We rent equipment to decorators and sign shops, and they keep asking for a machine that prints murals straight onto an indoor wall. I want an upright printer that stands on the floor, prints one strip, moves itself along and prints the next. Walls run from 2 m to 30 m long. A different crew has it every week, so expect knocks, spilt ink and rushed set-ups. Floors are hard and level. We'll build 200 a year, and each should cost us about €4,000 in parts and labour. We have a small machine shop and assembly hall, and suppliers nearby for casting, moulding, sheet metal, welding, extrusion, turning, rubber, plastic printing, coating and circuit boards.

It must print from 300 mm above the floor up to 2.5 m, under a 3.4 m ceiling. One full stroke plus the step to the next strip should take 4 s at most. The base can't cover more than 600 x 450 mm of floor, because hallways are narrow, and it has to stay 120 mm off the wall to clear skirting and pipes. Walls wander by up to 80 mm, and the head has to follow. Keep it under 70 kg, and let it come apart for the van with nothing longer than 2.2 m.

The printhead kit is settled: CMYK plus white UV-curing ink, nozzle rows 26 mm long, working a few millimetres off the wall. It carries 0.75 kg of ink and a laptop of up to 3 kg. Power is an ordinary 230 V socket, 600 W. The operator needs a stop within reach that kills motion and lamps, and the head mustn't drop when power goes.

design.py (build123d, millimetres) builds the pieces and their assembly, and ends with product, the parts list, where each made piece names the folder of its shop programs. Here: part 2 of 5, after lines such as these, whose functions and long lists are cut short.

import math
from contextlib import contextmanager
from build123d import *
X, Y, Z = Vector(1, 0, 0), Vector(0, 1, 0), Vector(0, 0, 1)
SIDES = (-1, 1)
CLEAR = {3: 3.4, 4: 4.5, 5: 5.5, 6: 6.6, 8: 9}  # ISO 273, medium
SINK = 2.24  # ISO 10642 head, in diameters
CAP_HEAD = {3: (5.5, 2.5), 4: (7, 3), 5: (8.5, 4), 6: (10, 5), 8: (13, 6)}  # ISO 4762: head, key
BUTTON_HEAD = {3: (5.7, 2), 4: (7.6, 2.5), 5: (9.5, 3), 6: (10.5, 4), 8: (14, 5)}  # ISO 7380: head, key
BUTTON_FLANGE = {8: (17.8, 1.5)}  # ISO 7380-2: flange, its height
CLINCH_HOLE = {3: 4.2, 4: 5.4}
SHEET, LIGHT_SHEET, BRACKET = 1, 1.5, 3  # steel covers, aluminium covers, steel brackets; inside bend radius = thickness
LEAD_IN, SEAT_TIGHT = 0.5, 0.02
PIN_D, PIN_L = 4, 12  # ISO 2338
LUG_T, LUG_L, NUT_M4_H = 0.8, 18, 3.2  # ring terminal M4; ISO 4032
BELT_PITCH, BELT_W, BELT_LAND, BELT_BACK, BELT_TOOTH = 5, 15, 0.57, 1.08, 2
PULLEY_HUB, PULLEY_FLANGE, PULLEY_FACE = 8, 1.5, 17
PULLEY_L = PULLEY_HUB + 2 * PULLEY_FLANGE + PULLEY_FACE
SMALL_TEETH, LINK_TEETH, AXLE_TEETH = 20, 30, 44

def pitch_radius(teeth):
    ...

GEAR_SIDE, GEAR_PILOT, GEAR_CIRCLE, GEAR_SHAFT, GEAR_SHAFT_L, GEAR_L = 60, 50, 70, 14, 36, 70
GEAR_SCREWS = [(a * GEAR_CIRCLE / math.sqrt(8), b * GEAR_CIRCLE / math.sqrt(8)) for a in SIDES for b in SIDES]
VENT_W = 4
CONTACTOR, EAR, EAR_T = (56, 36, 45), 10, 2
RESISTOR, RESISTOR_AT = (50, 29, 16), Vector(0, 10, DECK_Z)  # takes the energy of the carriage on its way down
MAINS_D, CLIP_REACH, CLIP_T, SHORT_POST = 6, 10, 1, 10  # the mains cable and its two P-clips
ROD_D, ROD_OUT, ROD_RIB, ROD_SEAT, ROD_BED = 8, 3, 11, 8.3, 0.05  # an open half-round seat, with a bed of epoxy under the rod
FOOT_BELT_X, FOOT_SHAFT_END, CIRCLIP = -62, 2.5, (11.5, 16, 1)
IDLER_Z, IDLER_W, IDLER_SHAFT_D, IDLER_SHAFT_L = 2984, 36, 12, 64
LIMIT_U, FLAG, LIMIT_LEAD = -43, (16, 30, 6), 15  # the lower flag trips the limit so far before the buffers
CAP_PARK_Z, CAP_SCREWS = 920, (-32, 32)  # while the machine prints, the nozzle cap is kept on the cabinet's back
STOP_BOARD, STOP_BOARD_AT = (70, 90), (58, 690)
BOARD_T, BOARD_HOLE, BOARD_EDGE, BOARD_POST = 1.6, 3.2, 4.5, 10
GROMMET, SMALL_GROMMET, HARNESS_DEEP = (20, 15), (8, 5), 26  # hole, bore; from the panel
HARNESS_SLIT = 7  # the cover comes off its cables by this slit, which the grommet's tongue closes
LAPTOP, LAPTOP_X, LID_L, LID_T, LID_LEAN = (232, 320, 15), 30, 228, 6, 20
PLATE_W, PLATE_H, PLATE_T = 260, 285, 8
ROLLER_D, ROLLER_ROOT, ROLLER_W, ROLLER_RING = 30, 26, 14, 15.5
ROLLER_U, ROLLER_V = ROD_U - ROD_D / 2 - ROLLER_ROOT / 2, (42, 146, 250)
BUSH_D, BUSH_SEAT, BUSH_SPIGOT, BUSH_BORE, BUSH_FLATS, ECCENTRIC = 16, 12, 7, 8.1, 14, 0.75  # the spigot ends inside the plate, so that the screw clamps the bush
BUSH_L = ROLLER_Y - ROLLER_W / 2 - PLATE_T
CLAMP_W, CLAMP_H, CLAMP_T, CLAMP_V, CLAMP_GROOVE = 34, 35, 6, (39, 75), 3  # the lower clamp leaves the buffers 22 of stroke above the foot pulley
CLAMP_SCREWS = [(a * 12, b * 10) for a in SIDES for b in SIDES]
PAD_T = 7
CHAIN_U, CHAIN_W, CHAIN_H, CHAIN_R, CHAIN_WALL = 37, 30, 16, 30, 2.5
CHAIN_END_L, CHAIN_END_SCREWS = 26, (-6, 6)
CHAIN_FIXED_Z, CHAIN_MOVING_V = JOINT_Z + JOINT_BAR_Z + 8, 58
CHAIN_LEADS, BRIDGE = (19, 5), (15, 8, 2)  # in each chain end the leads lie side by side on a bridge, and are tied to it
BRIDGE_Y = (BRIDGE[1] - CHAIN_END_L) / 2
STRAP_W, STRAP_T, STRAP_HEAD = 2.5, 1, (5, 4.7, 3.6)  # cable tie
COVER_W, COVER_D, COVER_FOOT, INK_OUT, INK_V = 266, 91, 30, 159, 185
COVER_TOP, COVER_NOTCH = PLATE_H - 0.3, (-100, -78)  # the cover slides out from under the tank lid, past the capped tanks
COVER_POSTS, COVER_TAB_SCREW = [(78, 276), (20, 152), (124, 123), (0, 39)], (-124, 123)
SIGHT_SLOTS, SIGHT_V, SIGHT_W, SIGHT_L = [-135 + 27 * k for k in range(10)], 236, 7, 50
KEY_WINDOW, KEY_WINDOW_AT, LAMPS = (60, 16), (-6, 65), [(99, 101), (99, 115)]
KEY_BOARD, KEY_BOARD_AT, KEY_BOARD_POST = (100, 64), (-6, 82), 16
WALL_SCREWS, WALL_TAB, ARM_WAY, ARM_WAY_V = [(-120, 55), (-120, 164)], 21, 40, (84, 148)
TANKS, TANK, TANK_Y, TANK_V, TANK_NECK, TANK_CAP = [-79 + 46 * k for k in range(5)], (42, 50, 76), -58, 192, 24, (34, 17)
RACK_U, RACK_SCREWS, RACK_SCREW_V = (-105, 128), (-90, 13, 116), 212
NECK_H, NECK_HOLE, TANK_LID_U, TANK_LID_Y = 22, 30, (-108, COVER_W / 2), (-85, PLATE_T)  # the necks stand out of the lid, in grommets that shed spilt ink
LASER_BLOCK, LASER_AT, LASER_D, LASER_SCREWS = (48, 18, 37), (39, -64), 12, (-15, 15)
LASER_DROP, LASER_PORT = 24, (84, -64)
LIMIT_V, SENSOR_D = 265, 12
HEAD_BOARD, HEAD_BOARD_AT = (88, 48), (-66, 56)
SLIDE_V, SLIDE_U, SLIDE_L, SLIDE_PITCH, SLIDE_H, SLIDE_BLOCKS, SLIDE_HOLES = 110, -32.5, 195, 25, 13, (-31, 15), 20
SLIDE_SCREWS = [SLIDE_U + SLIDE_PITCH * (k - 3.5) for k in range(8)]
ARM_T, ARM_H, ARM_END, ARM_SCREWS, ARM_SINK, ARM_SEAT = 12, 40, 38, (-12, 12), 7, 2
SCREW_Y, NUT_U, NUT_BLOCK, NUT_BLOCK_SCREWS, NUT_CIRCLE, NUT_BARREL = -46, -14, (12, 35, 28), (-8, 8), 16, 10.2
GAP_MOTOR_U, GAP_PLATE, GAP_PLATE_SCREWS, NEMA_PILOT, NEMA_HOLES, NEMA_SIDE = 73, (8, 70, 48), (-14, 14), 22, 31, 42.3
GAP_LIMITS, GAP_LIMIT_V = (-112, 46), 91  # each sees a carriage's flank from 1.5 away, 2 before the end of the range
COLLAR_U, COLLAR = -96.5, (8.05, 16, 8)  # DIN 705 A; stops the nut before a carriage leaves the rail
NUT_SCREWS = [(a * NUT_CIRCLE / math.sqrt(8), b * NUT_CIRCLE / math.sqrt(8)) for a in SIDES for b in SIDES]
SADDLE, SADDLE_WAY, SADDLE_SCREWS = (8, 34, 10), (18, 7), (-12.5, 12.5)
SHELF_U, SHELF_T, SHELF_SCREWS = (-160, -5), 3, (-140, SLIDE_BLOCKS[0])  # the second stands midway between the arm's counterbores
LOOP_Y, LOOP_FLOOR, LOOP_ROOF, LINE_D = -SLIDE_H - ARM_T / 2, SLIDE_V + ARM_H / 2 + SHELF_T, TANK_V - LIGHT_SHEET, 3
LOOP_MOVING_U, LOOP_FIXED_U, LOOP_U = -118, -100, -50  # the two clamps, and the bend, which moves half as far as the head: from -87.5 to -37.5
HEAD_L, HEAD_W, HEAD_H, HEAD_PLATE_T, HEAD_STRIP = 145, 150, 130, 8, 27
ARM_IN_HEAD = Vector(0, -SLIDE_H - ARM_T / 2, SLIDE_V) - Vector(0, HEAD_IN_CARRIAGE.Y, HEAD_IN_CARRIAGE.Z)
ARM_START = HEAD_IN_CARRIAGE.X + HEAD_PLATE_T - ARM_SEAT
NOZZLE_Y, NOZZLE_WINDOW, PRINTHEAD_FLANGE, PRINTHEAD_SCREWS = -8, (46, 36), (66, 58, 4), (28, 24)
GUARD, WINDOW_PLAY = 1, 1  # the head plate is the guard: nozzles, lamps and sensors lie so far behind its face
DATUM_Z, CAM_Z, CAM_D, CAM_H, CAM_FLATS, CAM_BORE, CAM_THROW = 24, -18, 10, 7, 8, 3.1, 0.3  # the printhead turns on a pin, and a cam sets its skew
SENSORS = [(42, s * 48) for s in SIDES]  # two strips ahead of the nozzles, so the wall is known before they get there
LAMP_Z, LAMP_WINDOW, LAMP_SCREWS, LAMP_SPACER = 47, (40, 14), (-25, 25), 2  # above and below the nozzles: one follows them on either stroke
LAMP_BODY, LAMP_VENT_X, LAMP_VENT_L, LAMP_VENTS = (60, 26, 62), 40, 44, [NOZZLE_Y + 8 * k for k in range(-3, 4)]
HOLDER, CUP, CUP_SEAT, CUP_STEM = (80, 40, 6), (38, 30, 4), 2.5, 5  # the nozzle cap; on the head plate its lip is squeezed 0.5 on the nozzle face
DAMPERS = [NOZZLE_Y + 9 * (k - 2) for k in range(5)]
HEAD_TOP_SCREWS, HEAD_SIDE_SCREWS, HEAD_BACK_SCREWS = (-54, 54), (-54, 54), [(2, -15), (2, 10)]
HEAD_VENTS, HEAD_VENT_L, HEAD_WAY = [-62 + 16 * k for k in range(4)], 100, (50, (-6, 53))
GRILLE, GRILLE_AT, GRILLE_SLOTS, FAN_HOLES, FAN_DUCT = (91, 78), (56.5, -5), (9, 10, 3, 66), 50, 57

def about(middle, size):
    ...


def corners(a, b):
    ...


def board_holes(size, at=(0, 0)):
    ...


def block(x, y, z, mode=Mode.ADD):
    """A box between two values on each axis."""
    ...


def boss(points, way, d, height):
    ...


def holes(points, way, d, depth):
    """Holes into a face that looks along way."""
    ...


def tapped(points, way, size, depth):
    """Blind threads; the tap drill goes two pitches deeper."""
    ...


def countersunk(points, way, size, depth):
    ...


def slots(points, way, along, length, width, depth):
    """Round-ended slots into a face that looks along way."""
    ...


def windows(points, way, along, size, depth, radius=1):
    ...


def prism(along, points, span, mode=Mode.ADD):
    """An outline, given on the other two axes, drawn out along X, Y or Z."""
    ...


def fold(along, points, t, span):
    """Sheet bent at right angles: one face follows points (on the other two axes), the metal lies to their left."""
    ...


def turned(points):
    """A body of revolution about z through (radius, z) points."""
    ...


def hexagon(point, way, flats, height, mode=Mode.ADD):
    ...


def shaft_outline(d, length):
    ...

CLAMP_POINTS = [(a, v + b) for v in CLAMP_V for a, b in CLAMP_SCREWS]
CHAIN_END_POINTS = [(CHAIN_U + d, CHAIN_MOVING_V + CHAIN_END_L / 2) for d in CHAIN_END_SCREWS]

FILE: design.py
BUSH_POINTS = [(s * ROLLER_U, v) for s in SIDES for v in ROLLER_V]
GAP_PLATE_POINTS = [(GAP_MOTOR_U - GAP_PLATE[0] / 2, SLIDE_V + d) for d in GAP_PLATE_SCREWS]
ARM_POINTS = [(u + a, b) for u in SLIDE_BLOCKS for a, b in corners(SLIDE_HOLES / 2, SLIDE_HOLES / 2)]


def make_carriage_plate():
    """Its front is z = 0."""
    half, front = PLATE_W / 2, lambda points: [(u, v, 0) for u, v in points]
    notch = about(CHAIN_U, CHAIN_W + 4)
    with BuildPart() as plate:
        with BuildSketch() as outline:
            Polygon((-half, 0), (notch[0], 0), (notch[0], CHAIN_MOVING_V), (notch[1], CHAIN_MOVING_V), (notch[1], 0), (half, 0), (half, PLATE_H), (-INK_OUT, PLATE_H), (-INK_OUT, INK_V), (-half, INK_V), align=None)
            fillet(outline.vertices(), 3)
        extrude(amount=PLATE_T, dir=-Z)
        holes(front(BUSH_POINTS), Z, BUSH_SEAT, PLATE_T)
        holes(front([(LIMIT_U, LIMIT_V)]), Z, SENSOR_D, PLATE_T)
        countersunk(front(CLAMP_POINTS), Z, 4, PLATE_T)
        holes(front(GAP_PLATE_POINTS), Z, CLEAR[4], PLATE_T)
        holes(front(COVER_POSTS + WALL_SCREWS + CHAIN_END_POINTS + [(u, RACK_SCREW_V) for u in RACK_SCREWS]), Z, 4, PLATE_T)
        holes(front([(u, SLIDE_V) for u in SLIDE_SCREWS] + [(u, GAP_LIMIT_V) for u in GAP_LIMITS] + board_holes(HEAD_BOARD, HEAD_BOARD_AT)), Z, 3, PLATE_T)
        tapped([(u, PLATE_H, -PLATE_T / 2) for u in RACK_SCREWS], Y, 3, 7.5)
    return plate.part


def bush_outline():
    spigot, body = (BUSH_SEAT - 0.03) / 2, BUSH_D / 2
    return [(0, -BUSH_SPIGOT), (spigot - LEAD_IN, -BUSH_SPIGOT), (spigot, LEAD_IN - BUSH_SPIGOT), (spigot, 0), (body, 0), (body, BUSH_L - LEAD_IN), (body - LEAD_IN, BUSH_L), (0, BUSH_L)]


def make_roller_bush():
    with BuildPart() as bush:
        turned(bush_outline())
        holes([(0, 0, BUSH_L)], Z, BUSH_BORE, BUSH_L + BUSH_SPIGOT)
    return bush.part


def make_eccentric_bush():
    """Turned by its flats, it sets the rollers' preload"""
    with BuildPart() as bush:
        turned(bush_outline())
        holes([(ECCENTRIC, 0, BUSH_L)], Z, BUSH_BORE, BUSH_L + BUSH_SPIGOT)
        for s in SIDES:
            block(about(0, BUSH_D), (s * BUSH_FLATS / 2, s * BUSH_D), (BUSH_L / 2, BUSH_L), Mode.SUBTRACT)
    return bush.part


def make_belt_pad():
    with BuildPart() as pad:
        block(about(0, CLAMP_W), (CLAMP_V[0] - CLAMP_H / 2, CLAMP_V[1] + CLAMP_H / 2), (0, PAD_T))
        holes([(u, v, PAD_T) for u, v in CLAMP_POINTS], Z, CLEAR[4], PAD_T)
    return pad.part


CLAMP_GROOVES = [BELT_PITCH * k for k in range(-3, 4)]


def make_belt_clamp():
    """Grips seven teeth of a belt end"""
    with BuildPart() as clamp:
        block(about(0, CLAMP_W), about(0, CLAMP_H), (-CLAMP_T, 0))
        slots([(0, v, 0) for v in CLAMP_GROOVES], Z, X, BELT_W + CLAMP_GROOVE, CLAMP_GROOVE, BELT_TOOTH + 0.2)
        holes([(a, b, 0) for a, b in CLAMP_SCREWS], Z, 4, CLAMP_T)
    return clamp.part


def make_slide_arm():
    """Its back, z = 0, lies on the two carriages"""
    with BuildPart() as arm:
        block((ARM_START, ARM_END), about(0, ARM_H), (0, ARM_T))
        holes([(u, v, ARM_T) for u, v in ARM_POINTS], Z, CLEAR[3], ARM_T)
        holes([(u, v, ARM_T) for u, v in ARM_POINTS], Z, 6, ARM_SINK)
        countersunk([(NUT_U + NUT_BLOCK[0] / 2, v, 0) for v in NUT_BLOCK_SCREWS], -Z, 4, ARM_T)
        tapped([(ARM_START, v, ARM_T / 2) for v in ARM_SCREWS], -X, 4, 16)
        tapped([(u, ARM_H / 2, ARM_T / 2) for u in SHELF_SCREWS], Y, 3, 8)
    return arm.part


def make_loop_shelf():
    """Lies on the slide arm, and carries the loop above the lead screw"""
    with BuildPart() as shelf:
        with BuildSketch():
            with Locations((sum(SHELF_U) / 2, 0)):
                RectangleRounded(SHELF_U[1] - SHELF_U[0], SADDLE[1], 3)
        extrude(amount=SHELF_T)
        countersunk([(u, 0, SHELF_T) for u in SHELF_SCREWS], Z, 3, SHELF_T)
        holes([(LOOP_MOVING_U, y, SHELF_T) for y in SADDLE_SCREWS], Z, CLEAR[3], SHELF_T)
    return shelf.part


NUT_BLOCK_FOOT = -SLIDE_H - ARM_T - SCREW_Y


def make_nut_block():
    """The lead screw lies on z"""
    t, length, width = NUT_BLOCK
    with BuildPart() as holder:
        block((NUT_BLOCK_FOOT - length, NUT_BLOCK_FOOT), about(0, width), (0, t))
        holes([(0, 0, t)], Z, NUT_BARREL + 0.2, t)
        holes([(a, b, t) for a, b in NUT_SCREWS], Z, 3, t)
        tapped([(NUT_BLOCK_FOOT, v, t / 2) for v in NUT_BLOCK_SCREWS], X, 4, 10)
    return holder.part


def make_gap_motor_plate():
    """NEMA 17 face"""
    t, length, width = GAP_PLATE
    with BuildPart() as plate:
        block((-SCREW_Y - length, -SCREW_Y), about(0, width), (-t, 0))
        holes([(0, 0, 0)], Z, NEMA_PILOT + 0.1, t)
        holes([(a, b, 0) for a, b in corners(NEMA_HOLES / 2, NEMA_HOLES / 2)], Z, CLEAR[3], t)
        tapped([(-SCREW_Y, v, -t / 2) for v in GAP_PLATE_SCREWS], X, 4, 10)
    return plate.part


def make_carriage_cover():
    t, half, front = SHEET, COVER_W / 2, -COVER_D
    face = lambda points: [(u, front, v) for u, v in points]
    with BuildPart() as cover:
        fold(X, [(0, COVER_TOP), (front, COVER_TOP), (front, COVER_FOOT), (0, COVER_FOOT)], t, (-half, half - 2 * t))
        fold(X, [(0, COVER_TOP), (front, COVER_TOP), (front, INK_V)], t, (2 * t - INK_OUT, -half))
        fold(Z, [(0, front), (half, front), (half, 0)], t, (COVER_FOOT + 2 * t, COVER_TOP - 2 * t))
        fold(Z, [(-INK_OUT, 0), (-INK_OUT, front), (-half, front)], t, (INK_V, COVER_TOP - 2 * t))
        block((half - t, half), (front + 3 * t, 0), (COVER_FOOT, COVER_TOP))  # the side walls run on over the corners
        block((-INK_OUT, t - INK_OUT), (front + 3 * t, 0), (INK_V, COVER_TOP))
        slots(face((u, SIGHT_V) for u in SIGHT_SLOTS), -Y, Z, SIGHT_L, SIGHT_W, t)
        windows(face([KEY_WINDOW_AT]), -Y, X, KEY_WINDOW, t, 3)
        holes(face(COVER_POSTS + [COVER_TAB_SCREW]), -Y, CLEAR[4], t)
        holes(face(LAMPS), -Y, 5, t)
        holes(face(board_holes(KEY_BOARD, KEY_BOARD_AT)), -Y, CLINCH_HOLE[3], t)
        block((COVER_NOTCH[0], half - t), (COVER_NOTCH[1], 0), (COVER_TOP - t, COVER_TOP), Mode.SUBTRACT)
        holes([(LASER_AT[0] + d, LASER_AT[1], COVER_FOOT) for d in LASER_SCREWS], -Z, CLEAR[4], t)
        holes([(*LASER_PORT, COVER_FOOT)], -Z, SMALL_GROMMET[0], t)
        block(about(CHAIN_U, CHAIN_W + 4), (-30, 0), (COVER_FOOT, COVER_FOOT + t), Mode.SUBTRACT)  # the chain's way in
    return cover.part


def make_end_wall():
    """Closes the carriage toward the wall, round the slide arm"""
    t, out, front = SHEET, -COVER_W / 2, SHEET - COVER_D
    low, way = COVER_FOOT + 2 * t, ARM_WAY_V
    with BuildPart() as wall:
        fold(Y, [(out + t, low), (out + t, INK_V + t), (2 * t - INK_OUT, INK_V + t)], t, (front + 2 * t, -2 * t))
        for span in ((low + 8, way[0] - 4), (way[1] + 4, INK_V - 8)):
            fold(Z, [(out + WALL_TAB, 0), (out, 0), (out, -10)], t, span)
        fold(Z, [(out, front + 10), (out, front), (out + 16, front)], t, about(COVER_TAB_SCREW[1], 30))
        block((out, out + t), (-ARM_WAY, 0), way, Mode.SUBTRACT)
        holes([(u, 0, v) for u, v in WALL_SCREWS], Y, CLEAR[4], t)
        holes([(COVER_TAB_SCREW[0], front, COVER_TAB_SCREW[1])], -Y, CLINCH_HOLE[4], t)
    return wall.part


def make_tank_rack():
    t, lip = LIGHT_SHEET, TANK_Y - TANK[1] / 2 - 4
    with BuildPart() as rack:
        fold(X, [(lip, 12), (lip, -t), (0, -t), (0, RACK_SCREW_V - TANK_V + 8)], t, RACK_U)
        holes([(u, TANK_Y, 0) for u in TANKS], Z, CLEAR[8], t)
        holes([(LOOP_FIXED_U, LOOP_Y + d, 0) for d in SADDLE_SCREWS], Z, CLEAR[3], t)
        holes([(u, 0, RACK_SCREW_V - TANK_V) for u in RACK_SCREWS], Y, CLEAR[4], t)
    return rack.part


def make_tank_lid():
    """Stays on the carriage plate, with the tanks capped, when the cover comes off"""
    with BuildPart() as lid:
        with BuildSketch():
            with Locations((sum(TANK_LID_U) / 2, sum(TANK_LID_Y) / 2)):
                RectangleRounded(TANK_LID_U[1] - TANK_LID_U[0], TANK_LID_Y[1] - TANK_LID_Y[0], 2)
        extrude(amount=LIGHT_SHEET)
        holes([(u, TANK_Y, LIGHT_SHEET) for u in TANKS], Z, NECK_HOLE, LIGHT_SHEET)
        holes([(u, PLATE_T / 2, LIGHT_SHEET) for u in RACK_SCREWS], Z, CLEAR[3], LIGHT_SHEET)
    return lid.part


def make_laser_block():
    length, width, height = LASER_BLOCK
    with BuildPart() as holder:
        block(about(0, length), about(0, width), (-height, 0))
        holes([(length / 2, 0, -LASER_DROP)], X, LASER_D + 0.1, length)
        tapped([(x, 0, 0) for x in LASER_SCREWS], Z, 4, 9)
        holes([(0, 0, -height)], -Z, 4, height - LASER_DROP)  # set screw
    return holder.part


# ================================================================ made pieces: head
PRINTHEAD_POINTS = [(NOZZLE_Y + a, b) for a, b in corners(*PRINTHEAD_SCREWS)]
FAN_POINTS = [(GRILLE_AT[0] + a, GRILLE_AT[1] + b) for a, b in corners(FAN_HOLES / 2, FAN_HOLES / 2)]
HEAD_PLATE = (HEAD_W - 2 * LIGHT_SHEET, HEAD_H - 2 * LIGHT_SHEET)
LAMP_POINTS = [(NOZZLE_Y + a, s * LAMP_Z) for s in SIDES for a in LAMP_SCREWS]
CAM_AT = (NOZZLE_Y + (PRINTHEAD_FLANGE[0] + CAM_D) / 2, CAM_Z)
CAM_SCREW = (CAM_AT[0], CAM_Z + CAM_THROW)
ARM_POCKET = (ARM_T + 0.1, ARM_H + 8)


def make_head_plate():
    """Its face toward the wall is z = 0"""
    t, (width, height) = HEAD_PLATE_T, HEAD_PLATE
    with BuildPart() as plate:
        with BuildSketch():
            RectangleRounded(width, height, 3)
            with Locations((NOZZLE_Y, 0)):
                RectangleRounded(*NOZZLE_WINDOW, 4, mode=Mode.SUBTRACT)
            with Locations(*[(NOZZLE_Y, s * LAMP_Z) for s in SIDES]):
                RectangleRounded(*LAMP_WINDOW, 4, mode=Mode.SUBTRACT)
        extrude(amount=t)
        windows([(ARM_IN_HEAD.Y, ARM_IN_HEAD.Z, t)], Z, X, ARM_POCKET, ARM_SEAT, 3.5)  # locates the arm
        holes([(a, b, t) for a, b in PRINTHEAD_POINTS + [CAM_SCREW]], Z, 3, t)
        holes([(NOZZLE_Y, DATUM_Z, t)], Z, PIN_D - SEAT_TIGHT, t)
        holes([(NOZZLE_Y + a, 0, t) for a in CAP_SCREWS], Z, 4, t)  # for the nozzle cap's thumb screws
        holes([(a, b, t) for a, b in SENSORS], Z, SENSOR_D, t)
        countersunk([(a, b, 0) for a, b in LAMP_POINTS], -Z, 3, t)
        countersunk([(ARM_IN_HEAD.Y, ARM_IN_HEAD.Z + d, 0) for d in ARM_SCREWS], -Z, 4, t)
        tapped([(a, height / 2, t / 2) for a in HEAD_TOP_SCREWS], Y, 3, 6)
        for s in SIDES:
            tapped([(s * width / 2, b, t / 2) for b in HEAD_SIDE_SCREWS], X * s, 3, 6)
    return plate.part


def make_skew_cam():
    """The printhead's flange lies against it; turned by its flats, it sets the skew to 0.4 degrees either way"""
    with BuildPart() as cam:
        turned(shaft_outline(CAM_D, CAM_H))
        holes([(CAM_THROW, 0, CAM_H)], Z, CAM_BORE, CAM_H)
        for s in SIDES:
            block(about(0, CAM_D), (s * CAM_FLATS / 2, s * CAM_D), (PRINTHEAD_FLANGE[2], CAM_H), Mode.SUBTRACT)
    return cam.part


def make_cap_holder():
    """Screwed on the head plate by hand, z = 0 against it, to prime, purge and park the printhead"""
    length, width, t = HOLDER
    with BuildPart() as holder:
        with BuildSketch():
            RectangleRounded(length, width, 6)
        extrude(amount=t)
        windows([(0, 0, 0)], -Z, X, (CUP[0] + 0.2, CUP[1] + 0.2), CUP_SEAT, 4)
        holes([(0, 0, t)], Z, CUP_STEM + 0.2, t)
        holes([(a, 0, t) for a in CAP_SCREWS], Z, CLEAR[4], t)
    return holder.part


def make_head_shell():
    t, a, b = LIGHT_SHEET, HEAD_W / 2, HEAD_H / 2
    with BuildPart() as shell:
        fold(Y, [(HEAD_L, -b), (HEAD_L, b), (0, b)], t, (2 * t - a, a))
        fold(Z, [(HEAD_L - HEAD_STRIP, -a), (HEAD_L, -a), (HEAD_L, 0)], t, (-b, b - 2 * t))
        block((HEAD_L - HEAD_STRIP, HEAD_L - 3 * t), (-a, t - a), (-b, b))
        slots([(HEAD_L, y, 0) for y in HEAD_VENTS], X, Z, HEAD_VENT_L, VENT_W, t)
        holes([(HEAD_L, y, z) for y, z in HEAD_BACK_SCREWS], X, CLEAR[3], t)
        holes([(HEAD_PLATE_T / 2, y, b) for y in HEAD_TOP_SCREWS], Z, CLEAR[3], t)
        slots([(LAMP_VENT_X, y, b) for y in LAMP_VENTS], Z, X, LAMP_VENT_L, VENT_W, t)  # the upper lamp's air leaves here
        block((HEAD_L - t, HEAD_L), (HEAD_WAY[0], a), HEAD_WAY[1], Mode.SUBTRACT)  # way for arm, tubes and cables
    return shell.part


def make_head_pan():
    """The dark side panel, with the head's floor and far side."""
    t, a, b = LIGHT_SHEET, HEAD_W / 2, HEAD_H / 2
    with BuildPart() as pan:
        fold(X, [(-a, b), (-a, -b), (a, -b), (a, b - t - 0.3)], t, (0, HEAD_L - HEAD_STRIP - 0.3))
        fold(X, [(2 * t - a, -b), (a, -b), (a, b - t - 0.3)], t, (0, HEAD_L - 2 * t - 0.3))
        holes([(GRILLE_AT[0], -a, GRILLE_AT[1])], -Y, FAN_DUCT, t)
        holes([(x, -a, z) for x, z in FAN_POINTS], -Y, CLEAR[3], t)
        slots([(LAMP_VENT_X, y, -b) for y in LAMP_VENTS], -Z, X, LAMP_VENT_L, VENT_W, t)  # the lower lamp's air leaves here
        for s in SIDES:
            holes([(HEAD_PLATE_T / 2, s * a, z) for z in HEAD_SIDE_SCREWS], Y * s, CLEAR[3], t)
    return pan.part


def make_grille():
    count, pitch, width, length = GRILLE_SLOTS
    with BuildPart() as grille:
        with BuildSketch():
            RectangleRounded(*GRILLE, 2)
            with GridLocations(pitch, 1, count, 1):
                SlotOverall(length, width, rotation=90, mode=Mode.SUBTRACT)
            with GridLocations(FAN_HOLES, FAN_HOLES, 2, 2):
                Circle(CLEAR[3] / 2, mode=Mode.SUBTRACT)
        extrude(amount=LIGHT_SHEET)
    return grille.part


# ================================================================ the maker's circuit boards
def bare_board(size):
    with BuildPart() as board:
        block(about(0, size[0]), about(0, size[1]), (0, BOARD_T))
        holes([(a, b, BOARD_T) for a, b in board_holes(size)], Z, BOARD_HOLE, BOARD_T)
    return board.part


def make_stop_board():
    return bare_board(STOP_BOARD)


def make_key_board():
    return bare_board(KEY_BOARD)


# ================================================================ bought pieces: fasteners and bearings
def make_screw(kind, d, length, flanged=False):
    with BuildPart() as screw:
        top, key = 0, BUTTON_HEAD[d][1]
        boss([(0, 0, -length)], Z, d, length)
        if kind == "Cap":
            top, key = d, CAP_HEAD[d][1]
            boss([(0, 0, 0)], Z, CAP_HEAD[d][0], d)
        elif kind == "Button":
            top, r = 0.55 * d, BUTTON_HEAD[d][0] / 2
            turned([(0, 0), (r, 0), (r, 0.08 * d), (0.8 * r, 0.33 * d), (0.45 * r + 0.3, top), (0, top)])
            if flanged:
                boss([(0, 0, 0)], Z, *BUTTON_FLANGE[d])
        elif kind == "Countersunk":
            turned([(0, 0), (SINK * d / 2, 0), (0, -SINK * d / 2)])
        else:
            key = d / 2
        hexagon((0, 0, top), -Z, key, 0.45 * d, Mode.SUBTRACT)
    return screw.part


def make_hexagon_screw(d, length, flats, height):
    """ISO 4017, threaded up to the head."""
    with BuildPart() as screw:
        boss([(0, 0, -length)], Z, d, length)
        hexagon((0, 0, 0), Z, flats, height)
    return screw.part


def make_thumb_screw():
    """DIN 464, M4 x 12."""
    with BuildPart() as screw:
        turned([(0, -12), (2, -12), (2, 0), (4, 0), (4, 6), (8, 6), (8, 9.5), (0, 9.5)])
    return screw.part


def make_ring(bore, d, height):
    """Washers, bearing rings, sleeves and pins."""
    with BuildPart() as ring:
        boss([(0, 0, 0)], Z, d, height)
        if bore:
            holes([(0, 0, height)], Z, bore, height)
    return ring.part


def make_nut(d, flats, height, collar=0):
    with BuildPart() as nut:
        hexagon((0, 0, 0), Z, flats, height)
        if collar:
            boss([(0, 0, height)], Z, flats - 1, collar)
        holes([(0, 0, height + collar)], Z, d, height + collar)
    return nut.part


def make_clinch_nut():
    with BuildPart() as nut:
        turned([(2, -0.9), (2.7, -0.9), (2.7, 0), (3.95, 0), (3.95, 2), (2, 2)])
    return nut.part


def make_post(d, flats, length, male):
    """Hexagon standoff on z = 0, with a stud below if male."""
    with BuildPart() as post:
        hexagon((0, 0, 0), Z, flats, length)
        holes([(0, 0, length)], Z, d, min(9, length - 3))
        if male:
            boss([(0, 0, 0)], -Z, d, 6)
        else:
            holes([(0, 0, 0)], -Z, d, 9)
    return post.part


def make_slot_nut():
    """Slot 8, M6; its shoulders bear under the lips at z = 0."""
    with BuildPart() as nut:
        prism(X, [(-6.75, 0), (-6.75, -4), (-4.35, -6.4), (4.35, -6.4), (6.75, -4), (6.75, 0), (3.9, 0), (3.9, 1.2), (-3.9, 1.2), (-3.9, 0)], (-8, 14))
        with Locations((11.65, 0, -5.95)):
            Sphere(1.75)
        holes([(0, 0, 1.2)], Z, 6, 7.6)
    return nut.part


def make_key(length, width):
    with BuildPart() as key:
        with BuildSketch():
            SlotOverall(length, width)
        extrude(amount=width)
    return key.part


def make_collar():
    bore, d, width = COLLAR
    with BuildPart() as collar:
        boss([(0, 0, 0)], Z, d, width)
        holes([(0, 0, width)], Z, bore, width)
        holes([(d / 2, 0, width / 2)], X, 4, d / 2)
    return collar.part


def make_o_ring(bore, cord):
    with BuildPart() as ring:
        Torus((bore + cord) / 2, cord / 2)
    return ring.part


def make_circlip():
    with BuildPart() as clip:
        boss([(0, 0, 0)], Z, CIRCLIP[1], CIRCLIP[2])
        holes([(0, 0, CIRCLIP[2])], Z, CIRCLIP[0], CIRCLIP[2])
        block((0, CIRCLIP[1]), (-1, 1), (0, CIRCLIP[2]), Mode.SUBTRACT)
    return clip.part


def make_buffer(d, height, stud, length):
    with BuildPart() as buffer:
        boss([(0, 0, 0)], Z, d, height)
        fillet(buffer.edges().sort_by(Axis.Z)[-1], 2)
        boss([(0, 0, 0)], -Z, stud, length)
    return buffer.part


def make_grommet(hole, bore, t=SHEET):
    bore, groove, lip = bore / 2, hole / 2, hole / 2 + 2
    with BuildPart() as grommet:
        turned([(bore, 2), (lip - 1, 2), (lip, 0), (groove, 0), (groove, -t), (lip - 1, -t), (groove - 1, -t - 2), (bore, -t - 2)])
    return grommet.part


def make_tongued_grommet():
    """Its tongue, along x, fills the cover's slit down to the panel."""
    tongue = (GROMMET[1] / 2 + 1, HARNESS_DEEP)
    with BuildPart() as grommet:
        add(make_grommet(*GROMMET))
        block(tongue, about(0, HARNESS_SLIT), (-SHEET, 0))
        for lip in ((0, 1), (-SHEET - 1, -SHEET)):
            block(tongue, about(0, HARNESS_SLIT + 3), lip)
    return grommet.part


def make_p_clip(bundle=MAINS_D, reach=CLIP_REACH):
    """Screwed down at the origin; the cable runs along y."""
    r = bundle / 2 + CLIP_T
    with BuildPart() as clip:
        block((-5, reach), (-5, 5), (0, 2 * CLIP_T))
        boss([(reach, -5, r)], Y, 2 * r, 10)
        holes([(reach, 5, r)], Y, bundle, 10)
        holes([(0, 0, 2 * CLIP_T)], Z, CLEAR[4], 2 * CLIP_T)
    return clip.part


def make_cable_tie():
    """Drawn tight round a chain end's bridge and the leads, which run along y through the origin."""
    width, height, corner = CHAIN_LEADS[0], CHAIN_LEADS[1] + BRIDGE[2], (CHAIN_LEADS[0] - BRIDGE[0]) / 2
    with BuildPart() as tie:
        with BuildSketch(Plane.XZ):
            with Locations((0, -BRIDGE[2] / 2)):
                RectangleRounded(width + 2 * STRAP_T, height + 2 * STRAP_T, corner + STRAP_T)
                RectangleRounded(width, height, corner, mode=Mode.SUBTRACT)
        extrude(amount=STRAP_W / 2, both=True)
        with Locations((0, 0, CHAIN_LEADS[1] / 2)):
            Box(*STRAP_HEAD, align=(Align.CENTER, Align.CENTER, Align.MIN))
    return tie.part


# ================================================================ bought pieces: drives
def toothed_wheel(teeth, start):
    """The teeth and both flanges of an HTD 5M pulley, from z = start."""
    tip = pitch_radius(teeth) - BELT_LAND
    with BuildSketch(Plane.XY.offset(start + PULLEY_FLANGE)) as section:
        Circle(tip)
        with PolarLocations(tip - 0.6, teeth, start_angle=180 / teeth):
            SlotOverall(3.2, 3.1, mode=Mode.SUBTRACT)
    extrude(section.sketch, amount=PULLEY_FACE)
    boss([(0, 0, start), (0, 0, start + PULLEY_FLANGE + PULLEY_FACE)], Z, round(2 * tip + 5), PULLEY_FLANGE)


def make_pulley(teeth, bore, hub, key=None):
    """The hub's end lies on z = 0; keyway and set screw point along x."""
    with BuildPart() as pulley:
        boss([(0, 0, 0)], Z, hub, PULLEY_HUB)
        toothed_wheel(teeth, PULLEY_HUB)
        holes([(0, 0, PULLEY_L)], Z, bore, PULLEY_L)
        if key:
            block((0, key[1]), about(0, key[0]), (0, PULLEY_L), Mode.SUBTRACT)
        holes([(hub / 2, 0, PULLEY_HUB / 2)], X, 4, hub / 2)
    return pulley.part


def make_idler():
    with BuildPart() as idler:
        toothed_wheel(SMALL_TEETH, -PULLEY_FLANGE - PULLEY_FACE / 2)
        holes([(0, 0, IDLER_W / 2)], Z, 20.1, IDLER_W)
    return idler.part


def make_belt(teeth, other, centres, smooth=False):
    """Round a pulley at the origin and another at x = centres; with smooth, the long runs have no teeth drawn"""
    r1, r2 = pitch_radius(teeth), pitch_radius(other)
    a = math.asin((r1 - r2) / centres)
    run, turn = centres * math.cos(a), r2 * (math.pi - 2 * a)

    def point(s, out):
        if s < run:
            return (r1 + out) * math.sin(a) + s * math.cos(a), (r1 + out) * math.cos(a) - s * math.sin(a)
        if s < run + turn:
            t = math.pi / 2 - a - (s - run) / r2
            return centres + (r2 + out) * math.cos(t), (r2 + out) * math.sin(t)
        if s < 2 * run + turn:
            x, y = point(2 * run + turn - s - 1e-9, out)
            return x, -y
        t = a - math.pi / 2 - (s - 2 * run - turn) / r1
        return (r1 + out) * math.cos(t), (r1 + out) * math.sin(t)

    count = round((2 * run + turn + r1 * (math.pi + 2 * a)) / BELT_PITCH)
    tooth = [(-1.4, 0), (-0.8, BELT_TOOTH - 0.2), (0.8, BELT_TOOTH - 0.2), (1.4, 0)]
    (x1, y1), (x2, y2) = point(0, BELT_BACK), point(run, BELT_BACK)
    inside = lambda teeth: [point((k % count + 0.5) * BELT_PITCH + s, -BELT_LAND - deep) for k in teeth for s, deep in tooth]
    round_ends = [Edge.make_three_point_arc((x2, y2), (centres + r2 + BELT_BACK, 0), (x2, -y2)), Edge.make_line((x2, -y2), (x1, -y1)), Edge.make_three_point_arc((x1, -y1), (-r1 - BELT_BACK, 0), (x1, y1))]
    drawn = [k for k in range(count) if not smooth or not 15 < k * BELT_PITCH % (run + turn) < run - 20]
    section = Face(Wire([Edge.make_line((x1, y1), (x2, y2)), *round_ends]), [Wire.make_polygon(inside(drawn))])
    return Solid.extrude(section, Z * BELT_W)


def make_gear_motor(side, length):
    """Motor and planetary gearhead; the face is z = 0, the plugs sit on the -x side"""
    with BuildPart() as motor:
        block(about(0, GEAR_SIDE), about(0, GEAR_SIDE), (-10, 0))
        block(about(0, side), about(0, side), (-GEAR_L - length, -GEAR_L))
        chamfer(motor.edges().filter_by(Axis.Z), 4)
        boss([(0, 0, 0)], -Z, GEAR_SIDE - 2, GEAR_L)
        boss([(0, 0, 0)], Z, GEAR_PILOT, 3)
        holes([(0, 0, 3)], Z, GEAR_SHAFT + 0.1, 23)
        holes([(a, b, 0) for a, b in GEAR_SCREWS], Z, 5, 10)
        for z in (-GEAR_L - 25, -GEAR_L - length + 15):
            block((-side / 2 - 10, -side / 2), (-10, 10), about(z, 18))
    return motor.part


def make_gear_output():
    with BuildPart() as shaft:
        boss([(0, 0, -20)], Z, GEAR_SHAFT, GEAR_SHAFT_L + 20)
        block((0, GEAR_SHAFT / 2 + 2), about(0, 5), (8, GEAR_SHAFT_L - 3))
    return shaft.part


def make_roller():
    with BuildPart() as roller:
        Cylinder(ROLLER_D / 2, ROLLER_W - 1)
        Torus(ROLLER_ROOT / 2 + ROD_D / 2 + 0.05, ROD_D / 2 + 0.05, mode=Mode.SUBTRACT)
        Cylinder(ROLLER_RING / 2 + 0.05, ROLLER_W, mode=Mode.SUBTRACT)
    return roller.part

def slide_section(play):
    w, n, h = 6 + play, 5 + play, 8 + play
    half = [(w, -play), (w, 3.6), (n, 4.6), (n, 5.4), (w, 6.4), (w, h)]
    return half + [(-a, b) for a, b in half[::-1]]


def make_slide_rail():
    with BuildPart() as rail:
        prism(X, slide_section(0), about(0, SLIDE_L))
        for d, depth in ((3.5, 8), (6, 4.5)):
            holes([(u - SLIDE_U, 0, 8) for u in SLIDE_SCREWS], Z, d, depth)
    return rail.part


def make_slide_block():
    with BuildPart() as carriage:
        block(about(0, 32.4), about(0, 27), (3, SLIDE_H))
        block(about(0, 45.4), about(0, 26), (3, SLIDE_H - 0.5))
        prism(X, slide_section(0.05), about(0, 46), Mode.SUBTRACT)
        holes([(a, b, SLIDE_H) for a, b in corners(SLIDE_HOLES / 2, SLIDE_HOLES / 2)], Z, 3, 3.5)
    return carriage.part


def make_gap_motor():
    with BuildPart() as motor:
        block(about(0, NEMA_SIDE), about(0, NEMA_SIDE), (-40, 0))
        chamfer(motor.edges().filter_by(Axis.Z), 4.5)
        boss([(0, 0, 0)], Z, NEMA_PILOT, 2)
        holes([(0, 0, 2)], Z, 8.1, 9)
        holes([(a, b, 0) for a, b in corners(NEMA_HOLES / 2, NEMA_HOLES / 2)], Z, 3, 4.5)
        block((-8, 8), (-NEMA_SIDE / 2, 6 - NEMA_SIDE / 2), (-37, -32), Mode.SUBTRACT)
    return motor.part


def make_lead_screw():
    with BuildPart() as screw:
        boss([(0, 0, -7)], Z, 8, 207)
    return screw.part


def make_lead_nut():
    """The flange's seat is z = 0."""
    with BuildPart() as nut:
        boss([(0, 0, 0)], Z, 22, 3.5)
        boss([(0, 0, -10)], Z, NUT_BARREL, 15)
        holes([(0, 0, 5)], Z, 8.1, 15)
        holes([(a, b, 3.5) for a, b in NUT_SCREWS], Z, 3.5, 3.5)
    return nut.part


def make_chain_end(reach):
    """Screwed down at z = 0; the chain hangs from its -y end, reach above the seat."""
    with BuildPart() as end:
        block(about(0, CHAIN_W), about(0, CHAIN_END_L), (0, reach + CHAIN_H / 2))
        block(about(0, CHAIN_W - 2 * CHAIN_WALL), about(0, CHAIN_END_L), (2, reach + CHAIN_H / 2), Mode.SUBTRACT)
        holes([(d, 0, 2) for d in CHAIN_END_SCREWS], Z, CLEAR[4], 2)
        bed = reach - CHAIN_LEADS[1] / 2
        block(about(0, BRIDGE[0]), about(BRIDGE_Y, BRIDGE[1]), (2, bed))
        block(about(0, BRIDGE[0]), about(BRIDGE_Y, STRAP_W + 1), (2, bed - BRIDGE[2]), Mode.SUBTRACT)
    return end.part


# ================================================================ bought pieces: electrics
def make_supply(size, pitch, thread):
    """Enclosed supply, terminals at +x"""
    length, width, height = size
    with BuildPart() as supply:
        block(about(0, length), about(0, width), (0, height))
        block((length / 2 - 17, length / 2), about(0, width - 4), (18, height), Mode.SUBTRACT)
        boss([(length / 2 - 9, 9.5 * k, 18) for k in range(-3, 4)], Z, 7, 3)
        windows([(-8, 10 * k, height) for k in range(-3, 4)], Z, X, (length - 50, 4), 1)
        holes([(a, b, 0) for a, b in corners(*pitch)], -Z, thread, 5)
    return supply.part


def make_eared_unit(size):
    """A driver or contactor with two ears and a row of plug-in terminals on top"""
    length, width, height = size
    with BuildPart() as unit:
        block(about(0, length), about(0, width), (0, height - 10))
        block(about(0, length + 2 * EAR), about(0, width), (0, EAR_T))
        block(about(0, length - 12), (-5, 5), (0, height))
        holes([(5.08 * k, 0, height) for k in range(-3, 4)], Z, 3.2, 6)
        holes([(s * (length + EAR) / 2, 0, EAR_T) for s in SIDES], Z, CLEAR[4], EAR_T)
    return unit.part


def make_braking_resistor():
    """In a ribbed aluminium case with two ears, and a tag at each end"""
    length, width, height = RESISTOR
    with BuildPart() as resistor:
        block(about(0, length), about(0, width), (0, height))
        block(about(0, length + 2 * EAR), about(0, width), (0, EAR_T))
        for k in (-2, -1, 1, 2):
            block(about(0, length), about(5 * k, 2), (height - 3, height), Mode.SUBTRACT)
        for s in SIDES:
            block(about(s * (length / 2 - 4), 3), about(0, 1), (height, height + 6))
        holes([(s * (length + EAR) / 2, 0, EAR_T) for s in SIDES], Z, CLEAR[4], EAR_T)
    return resistor.part


def make_kit_board(size):
    """A board of the printhead's kit, with its FPGA, fibre module and plugs"""
    length, width = size
    with BuildPart() as board:
        add(bare_board(size))
        block((-9, 9), (-9, 9), (BOARD_T, BOARD_T + 2))
        block((length / 2 - 28, length / 2), (-7, 7), (BOARD_T, BOARD_T + 9))
        block((-length / 2, 9 - length / 2), (-12, 12), (BOARD_T, BOARD_T + 6))
        for s in SIDES:
            block((-22, 22), (s * width / 2, s * (width / 2 - 8)), (BOARD_T, BOARD_T + 9))
    return board.part


def make_barrel_sensor():
    """M12 x 1; it looks along z from the origin"""
    with BuildPart() as sensor:
        boss([(0, 0, 0)], -Z, SENSOR_D, 54)
        boss([(0, 0, 0)], -Z, 9, 60)
    return sensor.part


def make_flat_sensor():
    """It senses sideways, 8 from its middle, at the end away from its lead"""
    with BuildPart() as sensor:
        block((-12, 12), (-4, 4), (0, 7))
        holes([(0, 0, 7)], Z, 3.2, 7)
    return sensor.part


def make_usb_socket():
    with BuildPart() as socket:
        boss([(0, 0, 0)], Z, 22, 2)
        boss([(0, 0, 0)], -Z, 16, 20)
        block(about(0, 8.5), about(0, 7.8), (-9, 2), Mode.SUBTRACT)  # USB type B
    return socket.part


def make_ring_terminal():
    with BuildPart() as terminal:
        boss([(0, 0, 0)], Z, 8, LUG_T)
        block((0, LUG_L), (-2, 2), (0, LUG_T))
        block((9, LUG_L), (-2, 2), (0, 4))
        holes([(0, 0, LUG_T)], Z, 4.3, LUG_T)
    return terminal.part


def make_led():
    with BuildPart() as led:
        turned([(0, 0), (2.9, 0), (2.9, 1), (2.5, 1), (2.5, 6.1), (0, 6.1)])
        with Locations((0, 0, 6.1)):
            Sphere(2.5)
        block((-1.5, 1.5), (-0.25, 0.25), (-4, 0))
    return led.part


LID = Pos(LID_T, 0, LAPTOP[2] + 1) * Rot(0, -LID_LEAN, 0)  # its hinge edge lies on y; the screen looks along x


def make_laptop():
    length, width, height = LAPTOP
    with BuildPart() as lid:
        block((-LID_T, 0), about(0, width), (0, LID_L))
        fillet(lid.edges().filter_by(Axis.X).group_by(Axis.Z)[-1], 6)
        block((-1, 0), about(0, width - 28), (24, LID_L - 14), Mode.SUBTRACT)
    with BuildPart() as laptop:
        block((0, length), about(0, width), (1, height + 1))
        fillet(laptop.edges().filter_by(Axis.Z), 6)
        boss([(length / 2 + a, b, 0) for a, b in corners(length / 2 - 25, width / 2 - 25)], Z, 14, 1)
        windows([(190, 0, height + 1)], Z, X, (62, 100), 0.4, 3)
        with Locations((85, 0, height + 1)):
            with GridLocations(19, 19, 6, 14):
                Box(16, 16, 1.6)
        add(LID * lid.part)
    return laptop.part


def make_laptop_screen():
    with BuildPart() as screen:
        block((-1, -0.2), about(0, LAPTOP[1] - 31), (25.5, LID_L - 15.5))
    return screen.part


# ================================================================ bought pieces: ink and light
def make_printhead():
    """The nozzle rows lie along x, behind the head plate's face, z = 0."""
    length, width, t = PRINTHEAD_FLANGE
    with BuildPart() as head:
        block(about(0, NOZZLE_WINDOW[0] - WINDOW_PLAY), about(0, NOZZLE_WINDOW[1] - WINDOW_PLAY), (GUARD, 36))
        fillet(head.edges().filter_by(Axis.Z), 4)
        block(about(0, length), about(0, width), (HEAD_PLATE_T, HEAD_PLATE_T + t))
        holes([(a, b, HEAD_PLATE_T + t) for a, b in corners(*PRINTHEAD_SCREWS)], Z, CLEAR[3], t)
        holes([(0, DATUM_Z, HEAD_PLATE_T + t)], Z, PIN_D + 0.02, t)
        boss([(y - NOZZLE_Y, 0, 36) for y in DAMPERS], Z, 3, 6)
        windows([(0, 4 * k - 10, GUARD) for k in range(6)], -Z, X, (26, 0.8), 0.2, 0.2)
    return head.part


def make_nozzle_cap():
    """A cup round all nozzle rows; a syringe in its stem draws ink through tubes, dampers and head."""
    length, width, height = CUP
    lip = CUP_SEAT - height
    with BuildPart() as cap:
        block(about(0, length), about(0, width), (lip, CUP_SEAT))
        fillet(cap.edges().filter_by(Axis.Z), 4)
        windows([(0, 0, lip)], -Z, X, (length - 5, width - 5), height - 1.5, 2)
        boss([(0, 0, CUP_SEAT)], Z, CUP_STEM, 12)
        holes([(0, 0, CUP_SEAT + 12)], Z, 2, 12 + height)
    return cap.part


def make_damper():
    with BuildPart() as damper:
        block(about(0, 7.5), (-8, 26), (0, 40))
        fillet(damper.edges().filter_by(Axis.X), 3)
        hexagon((0, 19, 40), Z, 6, 8)
        holes([(0, 0, 0)], -Z, 3, 7)
        holes([(0, 19, 48)], Z, 3, 6)
    return damper.part


def make_uv_lamp():
    """Its own fan, on the -y side, draws from inside the head and blows out through the fins toward +y."""
    (length, width, top), seat = LAMP_BODY, HEAD_PLATE_T + LAMP_SPACER
    with BuildPart() as lamp:
        block(about(0, LAMP_WINDOW[0] - WINDOW_PLAY), about(0, LAMP_WINDOW[1] - WINDOW_PLAY), (GUARD, seat))
        fillet(lamp.edges().filter_by(Axis.Z), 4)
        block(about(0, length), about(0, width), (seat, seat + 10))
        block(about(0, length), (10 - width / 2, width / 2), (seat, top))
        for k in range(11):  # the heat sink's fins
            block(about(5 * k - 25, 3.5), (10 - width / 2, width / 2), (seat + 10, top - 2), Mode.SUBTRACT)
        block(about(0, 40), (-width / 2, 10 - width / 2), (top - 42, top))
        holes([(0, -width / 2, top - 21)], -Y, 37, 10)
        boss([(0, 10 - width / 2, top - 21)], -Y, 20, 9)
        holes([(a, 0, seat) for a in LAMP_SCREWS], -Z, 3, 8)
    return lamp.part


def make_fan():
    with BuildPart() as fan:
        block((-30, 30), (-30, 30), (0, 15))
        fillet(fan.edges().filter_by(Axis.Z), 4)
        holes([(0, 0, 15)], Z, FAN_DUCT, 15)
        holes([(a, b, 15) for a, b in corners(FAN_HOLES / 2, FAN_HOLES / 2)], Z, CLEAR[3], 15)
        boss([(0, 0, 1)], Z, 29, 14)
        with Locations(*[Rot(0, 0, 120 * k) * Pos(21.5, 0, 14) for k in range(3)]):
            Box(16, 3, 2)
        with Locations(*[Rot(0, 0, 360 * k / 7) * Pos(20.5, 0, 6.5) * Rot(35, 0, 0) for k in range(7)]):
            Box(14, 11, 1)
    return fan.part


def make_cable_clamp():
    length, width, height = SADDLE
    with BuildPart() as clamp:
        block(about(0, length), about(0, width), (0, height))
        block(about(0, length), about(0, SADDLE_WAY[0]), (0, SADDLE_WAY[1]), Mode.SUBTRACT)
        holes([(0, y, 0) for y in SADDLE_SCREWS], -Z, 3, 7)
    return clamp.part


def make_tank():
    length, width, height = TANK
    with BuildPart() as tank:
        block(about(0, length), about(0, width), (0, height))
        fillet(tank.edges().filter_by(Axis.Z), 5)
        boss([(0, 0, height)], Z, TANK_NECK, NECK_H)
        boss([(0, 0, 0)], -Z, 8, 8)
        boss([(0, 0, 0)], -Z, 2.4, 14)  # for tube 3 x 2
        windows([(0, 0, height - 1.5)], Z, X, (length - 3, width - 3), height - 3, 3.5)
        holes([(0, 0, height + NECK_H)], Z, 20, NECK_H + 2)
        holes([(0, 0, 2)], Z, 1.4, 16)
    return tank.part


def make_tank_cap():
    """Vented; it seats on the neck at z = 0."""
    d, height = TANK_CAP
    with BuildPart() as cap:
        turned([(0.5, -9), (10, -9), (10, 0), (d / 2, 0), (d / 2, height - 1.5), (d / 2 - 1.5, height), (0.5, height)])
        with PolarLocations(d / 2 + 0.5, 12):
            Cylinder(1.5, height, align=(Align.CENTER, Align.CENTER, Align.MIN), mode=Mode.SUBTRACT)
    return cap.part


# ================================================================ bought pieces: the clips on the rail
P_CLIP_D = 10  # diameter of the cable, pipe or hose that it holds
P_CLIP_W = 15  # width of the steel band
P_CLIP_T = 1  # thickness of the band
P_CLIP_LINER = 1.8  # thickness of the rubber under the band
P_CLIP_BEND = 1.5  # inner radius of the upper leg's bend
P_CLIP_HOLE = 6.4  # screw hole
P_CLIP_HX = 14.5  # from the bundle's axis to the screw
P_CLIP_END = 22.0  # from the bundle's axis to the legs' end
P_CLIP_RUN = 5.65  # straight rubber on the lower leg
P_CLIP_ARC = 284  # how far the rubber goes round the loop
P_CLIP_WIDE = 17.4  # width over the rubber


def make_p_clip_band():
    r, b = P_CLIP_D / 2 + P_CLIP_LINER + P_CLIP_T / 2, P_CLIP_BEND + P_CLIP_T / 2  # to the middle of the band: the loop, the upper leg's bend
    zl, zu = r + P_CLIP_T / 2, 1.5 * P_CLIP_T + 0.2
    fall = math.asin((zl - zu - b) / (r + b))
    xb = (r + b) * math.cos(fall)
    deg = math.degrees(fall)
    with BuildPart() as band:
        with BuildLine(Plane.XZ) as path:
            Line((P_CLIP_END, P_CLIP_T / 2), (0, P_CLIP_T / 2))
            CenterArc((0, zl), r, -90, -270 - deg)
            CenterArc((xb, zu + b), b, 180 - deg, 90 + deg)
            Line((xb, zu), (P_CLIP_END, zu))
        with BuildSketch(Plane(origin=(P_CLIP_END, 0, P_CLIP_T / 2), x_dir=(0, 1, 0), z_dir=(-1, 0, 0))):
            Rectangle(P_CLIP_W, P_CLIP_T)
        sweep(path=path.line)
        with Locations((P_CLIP_HX, 0)):
            Cylinder(P_CLIP_HOLE / 2, 10, mode=Mode.SUBTRACT)
        fillet(band.edges().filter_by(Axis.Z).group_by(Axis.X)[-1], 0.4 * P_CLIP_W)  # the legs' rounded ends
    return band.part


def make_p_clip_liner():
    r = P_CLIP_D / 2 + P_CLIP_LINER  # the band's inside
    zl = r + P_CLIP_T
    with BuildPart() as liner:
        with BuildSketch(Plane.YZ) as channel:  # a channel that grips the band's edges
            with Locations((0, (P_CLIP_T + P_CLIP_LINER - 0.8) / 2)):
                Rectangle(P_CLIP_WIDE, P_CLIP_T + P_CLIP_LINER + 0.8)
            with Locations((0, P_CLIP_T / 2)):
                Rectangle(P_CLIP_W + 0.1, P_CLIP_T + 0.1, mode=Mode.SUBTRACT)
            with Locations((0, -0.5)):
                Rectangle(P_CLIP_W - 4, 1.2, mode=Mode.SUBTRACT)
        extrude(amount=P_CLIP_RUN)
        revolve(channel.sketch, axis=Axis((0, 0, zl), (0, 1, 0)), revolution_arc=P_CLIP_ARC)
        split(bisect_by=Plane.XY)  # the screw presses the lips flat on the face below
    return liner.part


# ================================================================ bought pieces: panel controls
IEC_INLET_W = 50  # overall width
IEC_INLET_H = 36  # overall height
IEC_INLET_CORE = 31  # width of the flange without its screw lugs
IEC_INLET_T = 3  # flange thickness
IEC_INLET_CUT_W = 27.5  # cut-out width
IEC_INLET_CUT_H = 32  # cut-out height
IEC_INLET_CUT_R = 2  # largest corner radius of the cut-out
IEC_INLET_SCREWS = [-20, 20]  # screws from the middle, along x; none if it snaps in
IEC_INLET_SCREW = 3.4  # screw hole, countersunk for M3
IEC_INLET_CLIPS = []  # sides with a snap, -1 and 1; none if it is screwed
IEC_INLET_PANEL = 5  # panel thickness (snap-in: exact, screwed: the most)
IEC_INLET_INLET_Y = 5  # middle of the inlet above the middle of the cut-out
IEC_INLET_FUSE_Y = [-10.2]  # middle of the fuse drawer; none without a fuse
IEC_INLET_BEHIND = 24  # depth of the body behind the panel's outside
IEC_INLET_TAB = 4.8  # tab width, 0.8 thick
IEC_INLET_TAB_L = 8  # tab length


def make_iec_inlet_inlet():
    floor = IEC_INLET_T - 16.5  # the pins stand on it
    with BuildPart() as inlet:
        with BuildSketch():
            RectangleRounded(IEC_INLET_CORE, IEC_INLET_H, 2)
            for x in IEC_INLET_SCREWS:
                with Locations((x, 0)):
                    Circle(IEC_INLET_W / 2 - abs(x))
            make_hull()
        extrude(amount=IEC_INLET_T)
        with BuildSketch():
            RectangleRounded(IEC_INLET_CUT_W - 0.4, IEC_INLET_CUT_H - 0.4, IEC_INLET_CUT_R + 0.3)
        extrude(amount=-IEC_INLET_BEHIND)
        with BuildSketch(Plane.XY.offset(IEC_INLET_T)):
            with Locations((0, IEC_INLET_INLET_Y)):
                Polygon((-12.3, -8.3), (12.3, -8.3), (12.3, 3.3), (7.3, 8.3), (-7.3, 8.3), (-12.3, 3.3), align=None)
        extrude(amount=-16.5, mode=Mode.SUBTRACT)
        with Locations((-7, IEC_INLET_INLET_Y - 2, floor - 0.5), (7, IEC_INLET_INLET_Y - 2, floor - 0.5), (0, IEC_INLET_INLET_Y + 2, floor - 0.5)):
            Box(2, 4, 15.5, align=(Align.CENTER, Align.CENTER, Align.MIN))
        with Locations((-7, IEC_INLET_INLET_Y - 2, -IEC_INLET_BEHIND), (7, IEC_INLET_INLET_Y - 2, -IEC_INLET_BEHIND), (0, IEC_INLET_INLET_Y + 2, -IEC_INLET_BEHIND)):
            Box(0.8, IEC_INLET_TAB, 2 * IEC_INLET_TAB_L)
        for x in IEC_INLET_SCREWS:
            with Locations((x, 0, IEC_INLET_T)):
                CounterSinkHole(IEC_INLET_SCREW / 2, 3.2)
        for side in IEC_INLET_CLIPS:  # snaps that spring out behind the panel
            with BuildSketch(Plane.XZ):
                Polygon((side * (IEC_INLET_CUT_W / 2 - 0.5), -IEC_INLET_PANEL - 0.1), (side * (IEC_INLET_CUT_W / 2 + 1), -IEC_INLET_PANEL - 0.1), (side * (IEC_INLET_CUT_W / 2 - 0.5), -IEC_INLET_PANEL - 7), align=None)
            extrude(amount=4, both=True)
        for y in IEC_INLET_FUSE_Y:
            with BuildSketch(Plane.XY.offset(IEC_INLET_T)):
                with Locations((0, y)):
                    Rectangle(24, 8)
                    Rectangle(23, 7, mode=Mode.SUBTRACT)
                with Locations((0, y + 3)):
                    Rectangle(7, 2)  # notch to pull the drawer out
            extrude(amount=-1.5, mode=Mode.SUBTRACT)
    return inlet.part


LIT_ROCKER_SWITCH_L = 31  # rim length, in front of the panel
LIT_ROCKER_SWITCH_W = 25  # rim width
LIT_ROCKER_SWITCH_RIM = 2.2  # rim thickness
LIT_ROCKER_SWITCH_CUT_L = 28.5  # cut-out length
LIT_ROCKER_SWITCH_CUT_W = 22  # cut-out width
LIT_ROCKER_SWITCH_PANEL_MIN = 0.8  # thinnest panel
LIT_ROCKER_SWITCH_PANEL_MAX = 3  # thickest panel
LIT_ROCKER_SWITCH_DEPTH = 17  # body depth behind the panel's front, without the tabs
LIT_ROCKER_SWITCH_TILT = 8  # tilt of the rocker to either side
LIT_ROCKER_SWITCH_TAB_W = 6.3  # width of the push-on tabs
LIT_ROCKER_SWITCH_TAB_L = 9  # length of the tabs
LIT_ROCKER_SWITCH_TABS = [[0, -5.5], [0, 5.5], [10, -5.5], [10, 5.5]]  # tabs' places, x and y


def make_lit_rocker_switch_housing():
    with BuildPart() as housing:
        with Locations((0, 0, LIT_ROCKER_SWITCH_RIM / 2)):
            Box(LIT_ROCKER_SWITCH_L, LIT_ROCKER_SWITCH_W, LIT_ROCKER_SWITCH_RIM)
        fillet(housing.edges().filter_by(Axis.Z), 1)
        chamfer(housing.faces().sort_by(Axis.Z)[-1].edges(), 0.5)
        with Locations((0, 0, -LIT_ROCKER_SWITCH_DEPTH / 2)):
            Box(LIT_ROCKER_SWITCH_CUT_L - 0.3, LIT_ROCKER_SWITCH_CUT_W - 0.3, LIT_ROCKER_SWITCH_DEPTH)
        with BuildSketch(Plane.XZ):  # snap wedges at both ends; their slopes take every panel thickness
            end = LIT_ROCKER_SWITCH_CUT_L / 2
            Polygon((end - 0.2, -LIT_ROCKER_SWITCH_PANEL_MIN), (end + 0.1, -LIT_ROCKER_SWITCH_PANEL_MIN), (end + 0.6, -LIT_ROCKER_SWITCH_PANEL_MAX), (end - 0.2, -LIT_ROCKER_SWITCH_DEPTH * 0.65), align=None)
            mirror(about=Plane.YZ)
        extrude(amount=LIT_ROCKER_SWITCH_CUT_W * 0.22, both=True)
        with Locations((0, 0, -2.5 - LIT_ROCKER_SWITCH_L / 10)):  # well for the rocker
            Box(LIT_ROCKER_SWITCH_CUT_L - 2.3, LIT_ROCKER_SWITCH_CUT_W - 1.7, LIT_ROCKER_SWITCH_L, align=(Align.CENTER, Align.CENTER, Align.MIN), mode=Mode.SUBTRACT)
        with Locations(Location((0, 0, LIT_ROCKER_SWITCH_RIM / 2), (90, 0, 0))):
            Cylinder(0.65, LIT_ROCKER_SWITCH_CUT_W - 0.8, mode=Mode.SUBTRACT)  # the rocker's pivots snap in here
        with Locations(*[(x, y, -LIT_ROCKER_SWITCH_DEPTH - LIT_ROCKER_SWITCH_TAB_L / 2) for x, y in LIT_ROCKER_SWITCH_TABS]):
            Box(0.8, LIT_ROCKER_SWITCH_TAB_W, LIT_ROCKER_SWITCH_TAB_L)
        with Locations(*[Location((x, y, -LIT_ROCKER_SWITCH_DEPTH - LIT_ROCKER_SWITCH_TAB_L * 0.6), (0, 90, 0)) for x, y in LIT_ROCKER_SWITCH_TABS]):
            Cylinder(LIT_ROCKER_SWITCH_TAB_W / 7, 2, mode=Mode.SUBTRACT)
    return housing.part


def make_lit_rocker_switch_rocker():
    r, slope = LIT_ROCKER_SWITCH_CUT_L / 2 - 1.3, math.tan(math.radians(LIT_ROCKER_SWITCH_TILT))
    top = LIT_ROCKER_SWITCH_RIM / 2 + 0.3  # height of the V's bottom above the pivot
    with BuildPart() as level:
        with BuildSketch(Plane.XZ):
            Circle(r)
            Polygon((0, top), (r, top + r * slope), (r, -2), (-r, -2), (-r, top + r * slope), align=None, mode=Mode.INTERSECT)
        extrude(amount=LIT_ROCKER_SWITCH_CUT_W / 2 - 1, both=True)
        with Locations(Location((0, 0, 0), (90, 0, 0))):
            Cylinder(0.6, LIT_ROCKER_SWITCH_CUT_W - 0.9)
        with BuildSketch(Plane(Location((0.55 * r, 0, top + 0.55 * r * slope), (0, -LIT_ROCKER_SWITCH_TILT, 0)))):
            Rectangle(r * 0.4, 0.6)  # I: on
        extrude(amount=-0.2, mode=Mode.SUBTRACT)
        with BuildSketch(Plane(Location((-0.55 * r, 0, top + 0.55 * r * slope), (0, LIT_ROCKER_SWITCH_TILT, 0)))):
            Circle(r * 0.2)  # O: off
            Circle(r * 0.2 - 0.5, mode=Mode.SUBTRACT)
        extrude(amount=-0.2, mode=Mode.SUBTRACT)
    with BuildPart() as rocker:
        with Locations(Location((0, 0, LIT_ROCKER_SWITCH_RIM / 2), (0, -LIT_ROCKER_SWITCH_TILT, 0))):
            add(level.part)
    return rocker.part


EMERGENCY_STOP_D = 16  # threaded body in the hole
EMERGENCY_STOP_COLLAR = 20  # collar diameter
EMERGENCY_STOP_COLLAR_H = 5  # collar height
EMERGENCY_STOP_HEAD = 30  # mushroom head diameter
EMERGENCY_STOP_HEAD_H = 14  # head height
EMERGENCY_STOP_RISE = 27  # head's top above the panel, without a key
EMERGENCY_STOP_TRAVEL = 4  # travel to the latch
EMERGENCY_STOP_KEY_D = 0  # lock barrel in the head, 0 for twist release
EMERGENCY_STOP_PANEL = 2  # panel thickness that it is drawn for
EMERGENCY_STOP_MAX_PANEL = 3.5  # thickest panel
EMERGENCY_STOP_NUT = 20  # fixing ring diameter
EMERGENCY_STOP_NUT_H = 4  # fixing ring height
EMERGENCY_STOP_DEEP = 28  # depth behind the panel's front, without solder tabs
EMERGENCY_STOP_BLOCK_W = 8.8  # width of one contact block
EMERGENCY_STOP_BLOCK_L = 17.8  # length of the contact blocks
EMERGENCY_STOP_BLOCKS = 2  # contact blocks side by side
EMERGENCY_STOP_SCREW = 0  # head of a terminal screw, turned from behind (0: solder tabs)
EMERGENCY_STOP_TERM_W = 2.8  # solder tab's width (0: screw terminals)
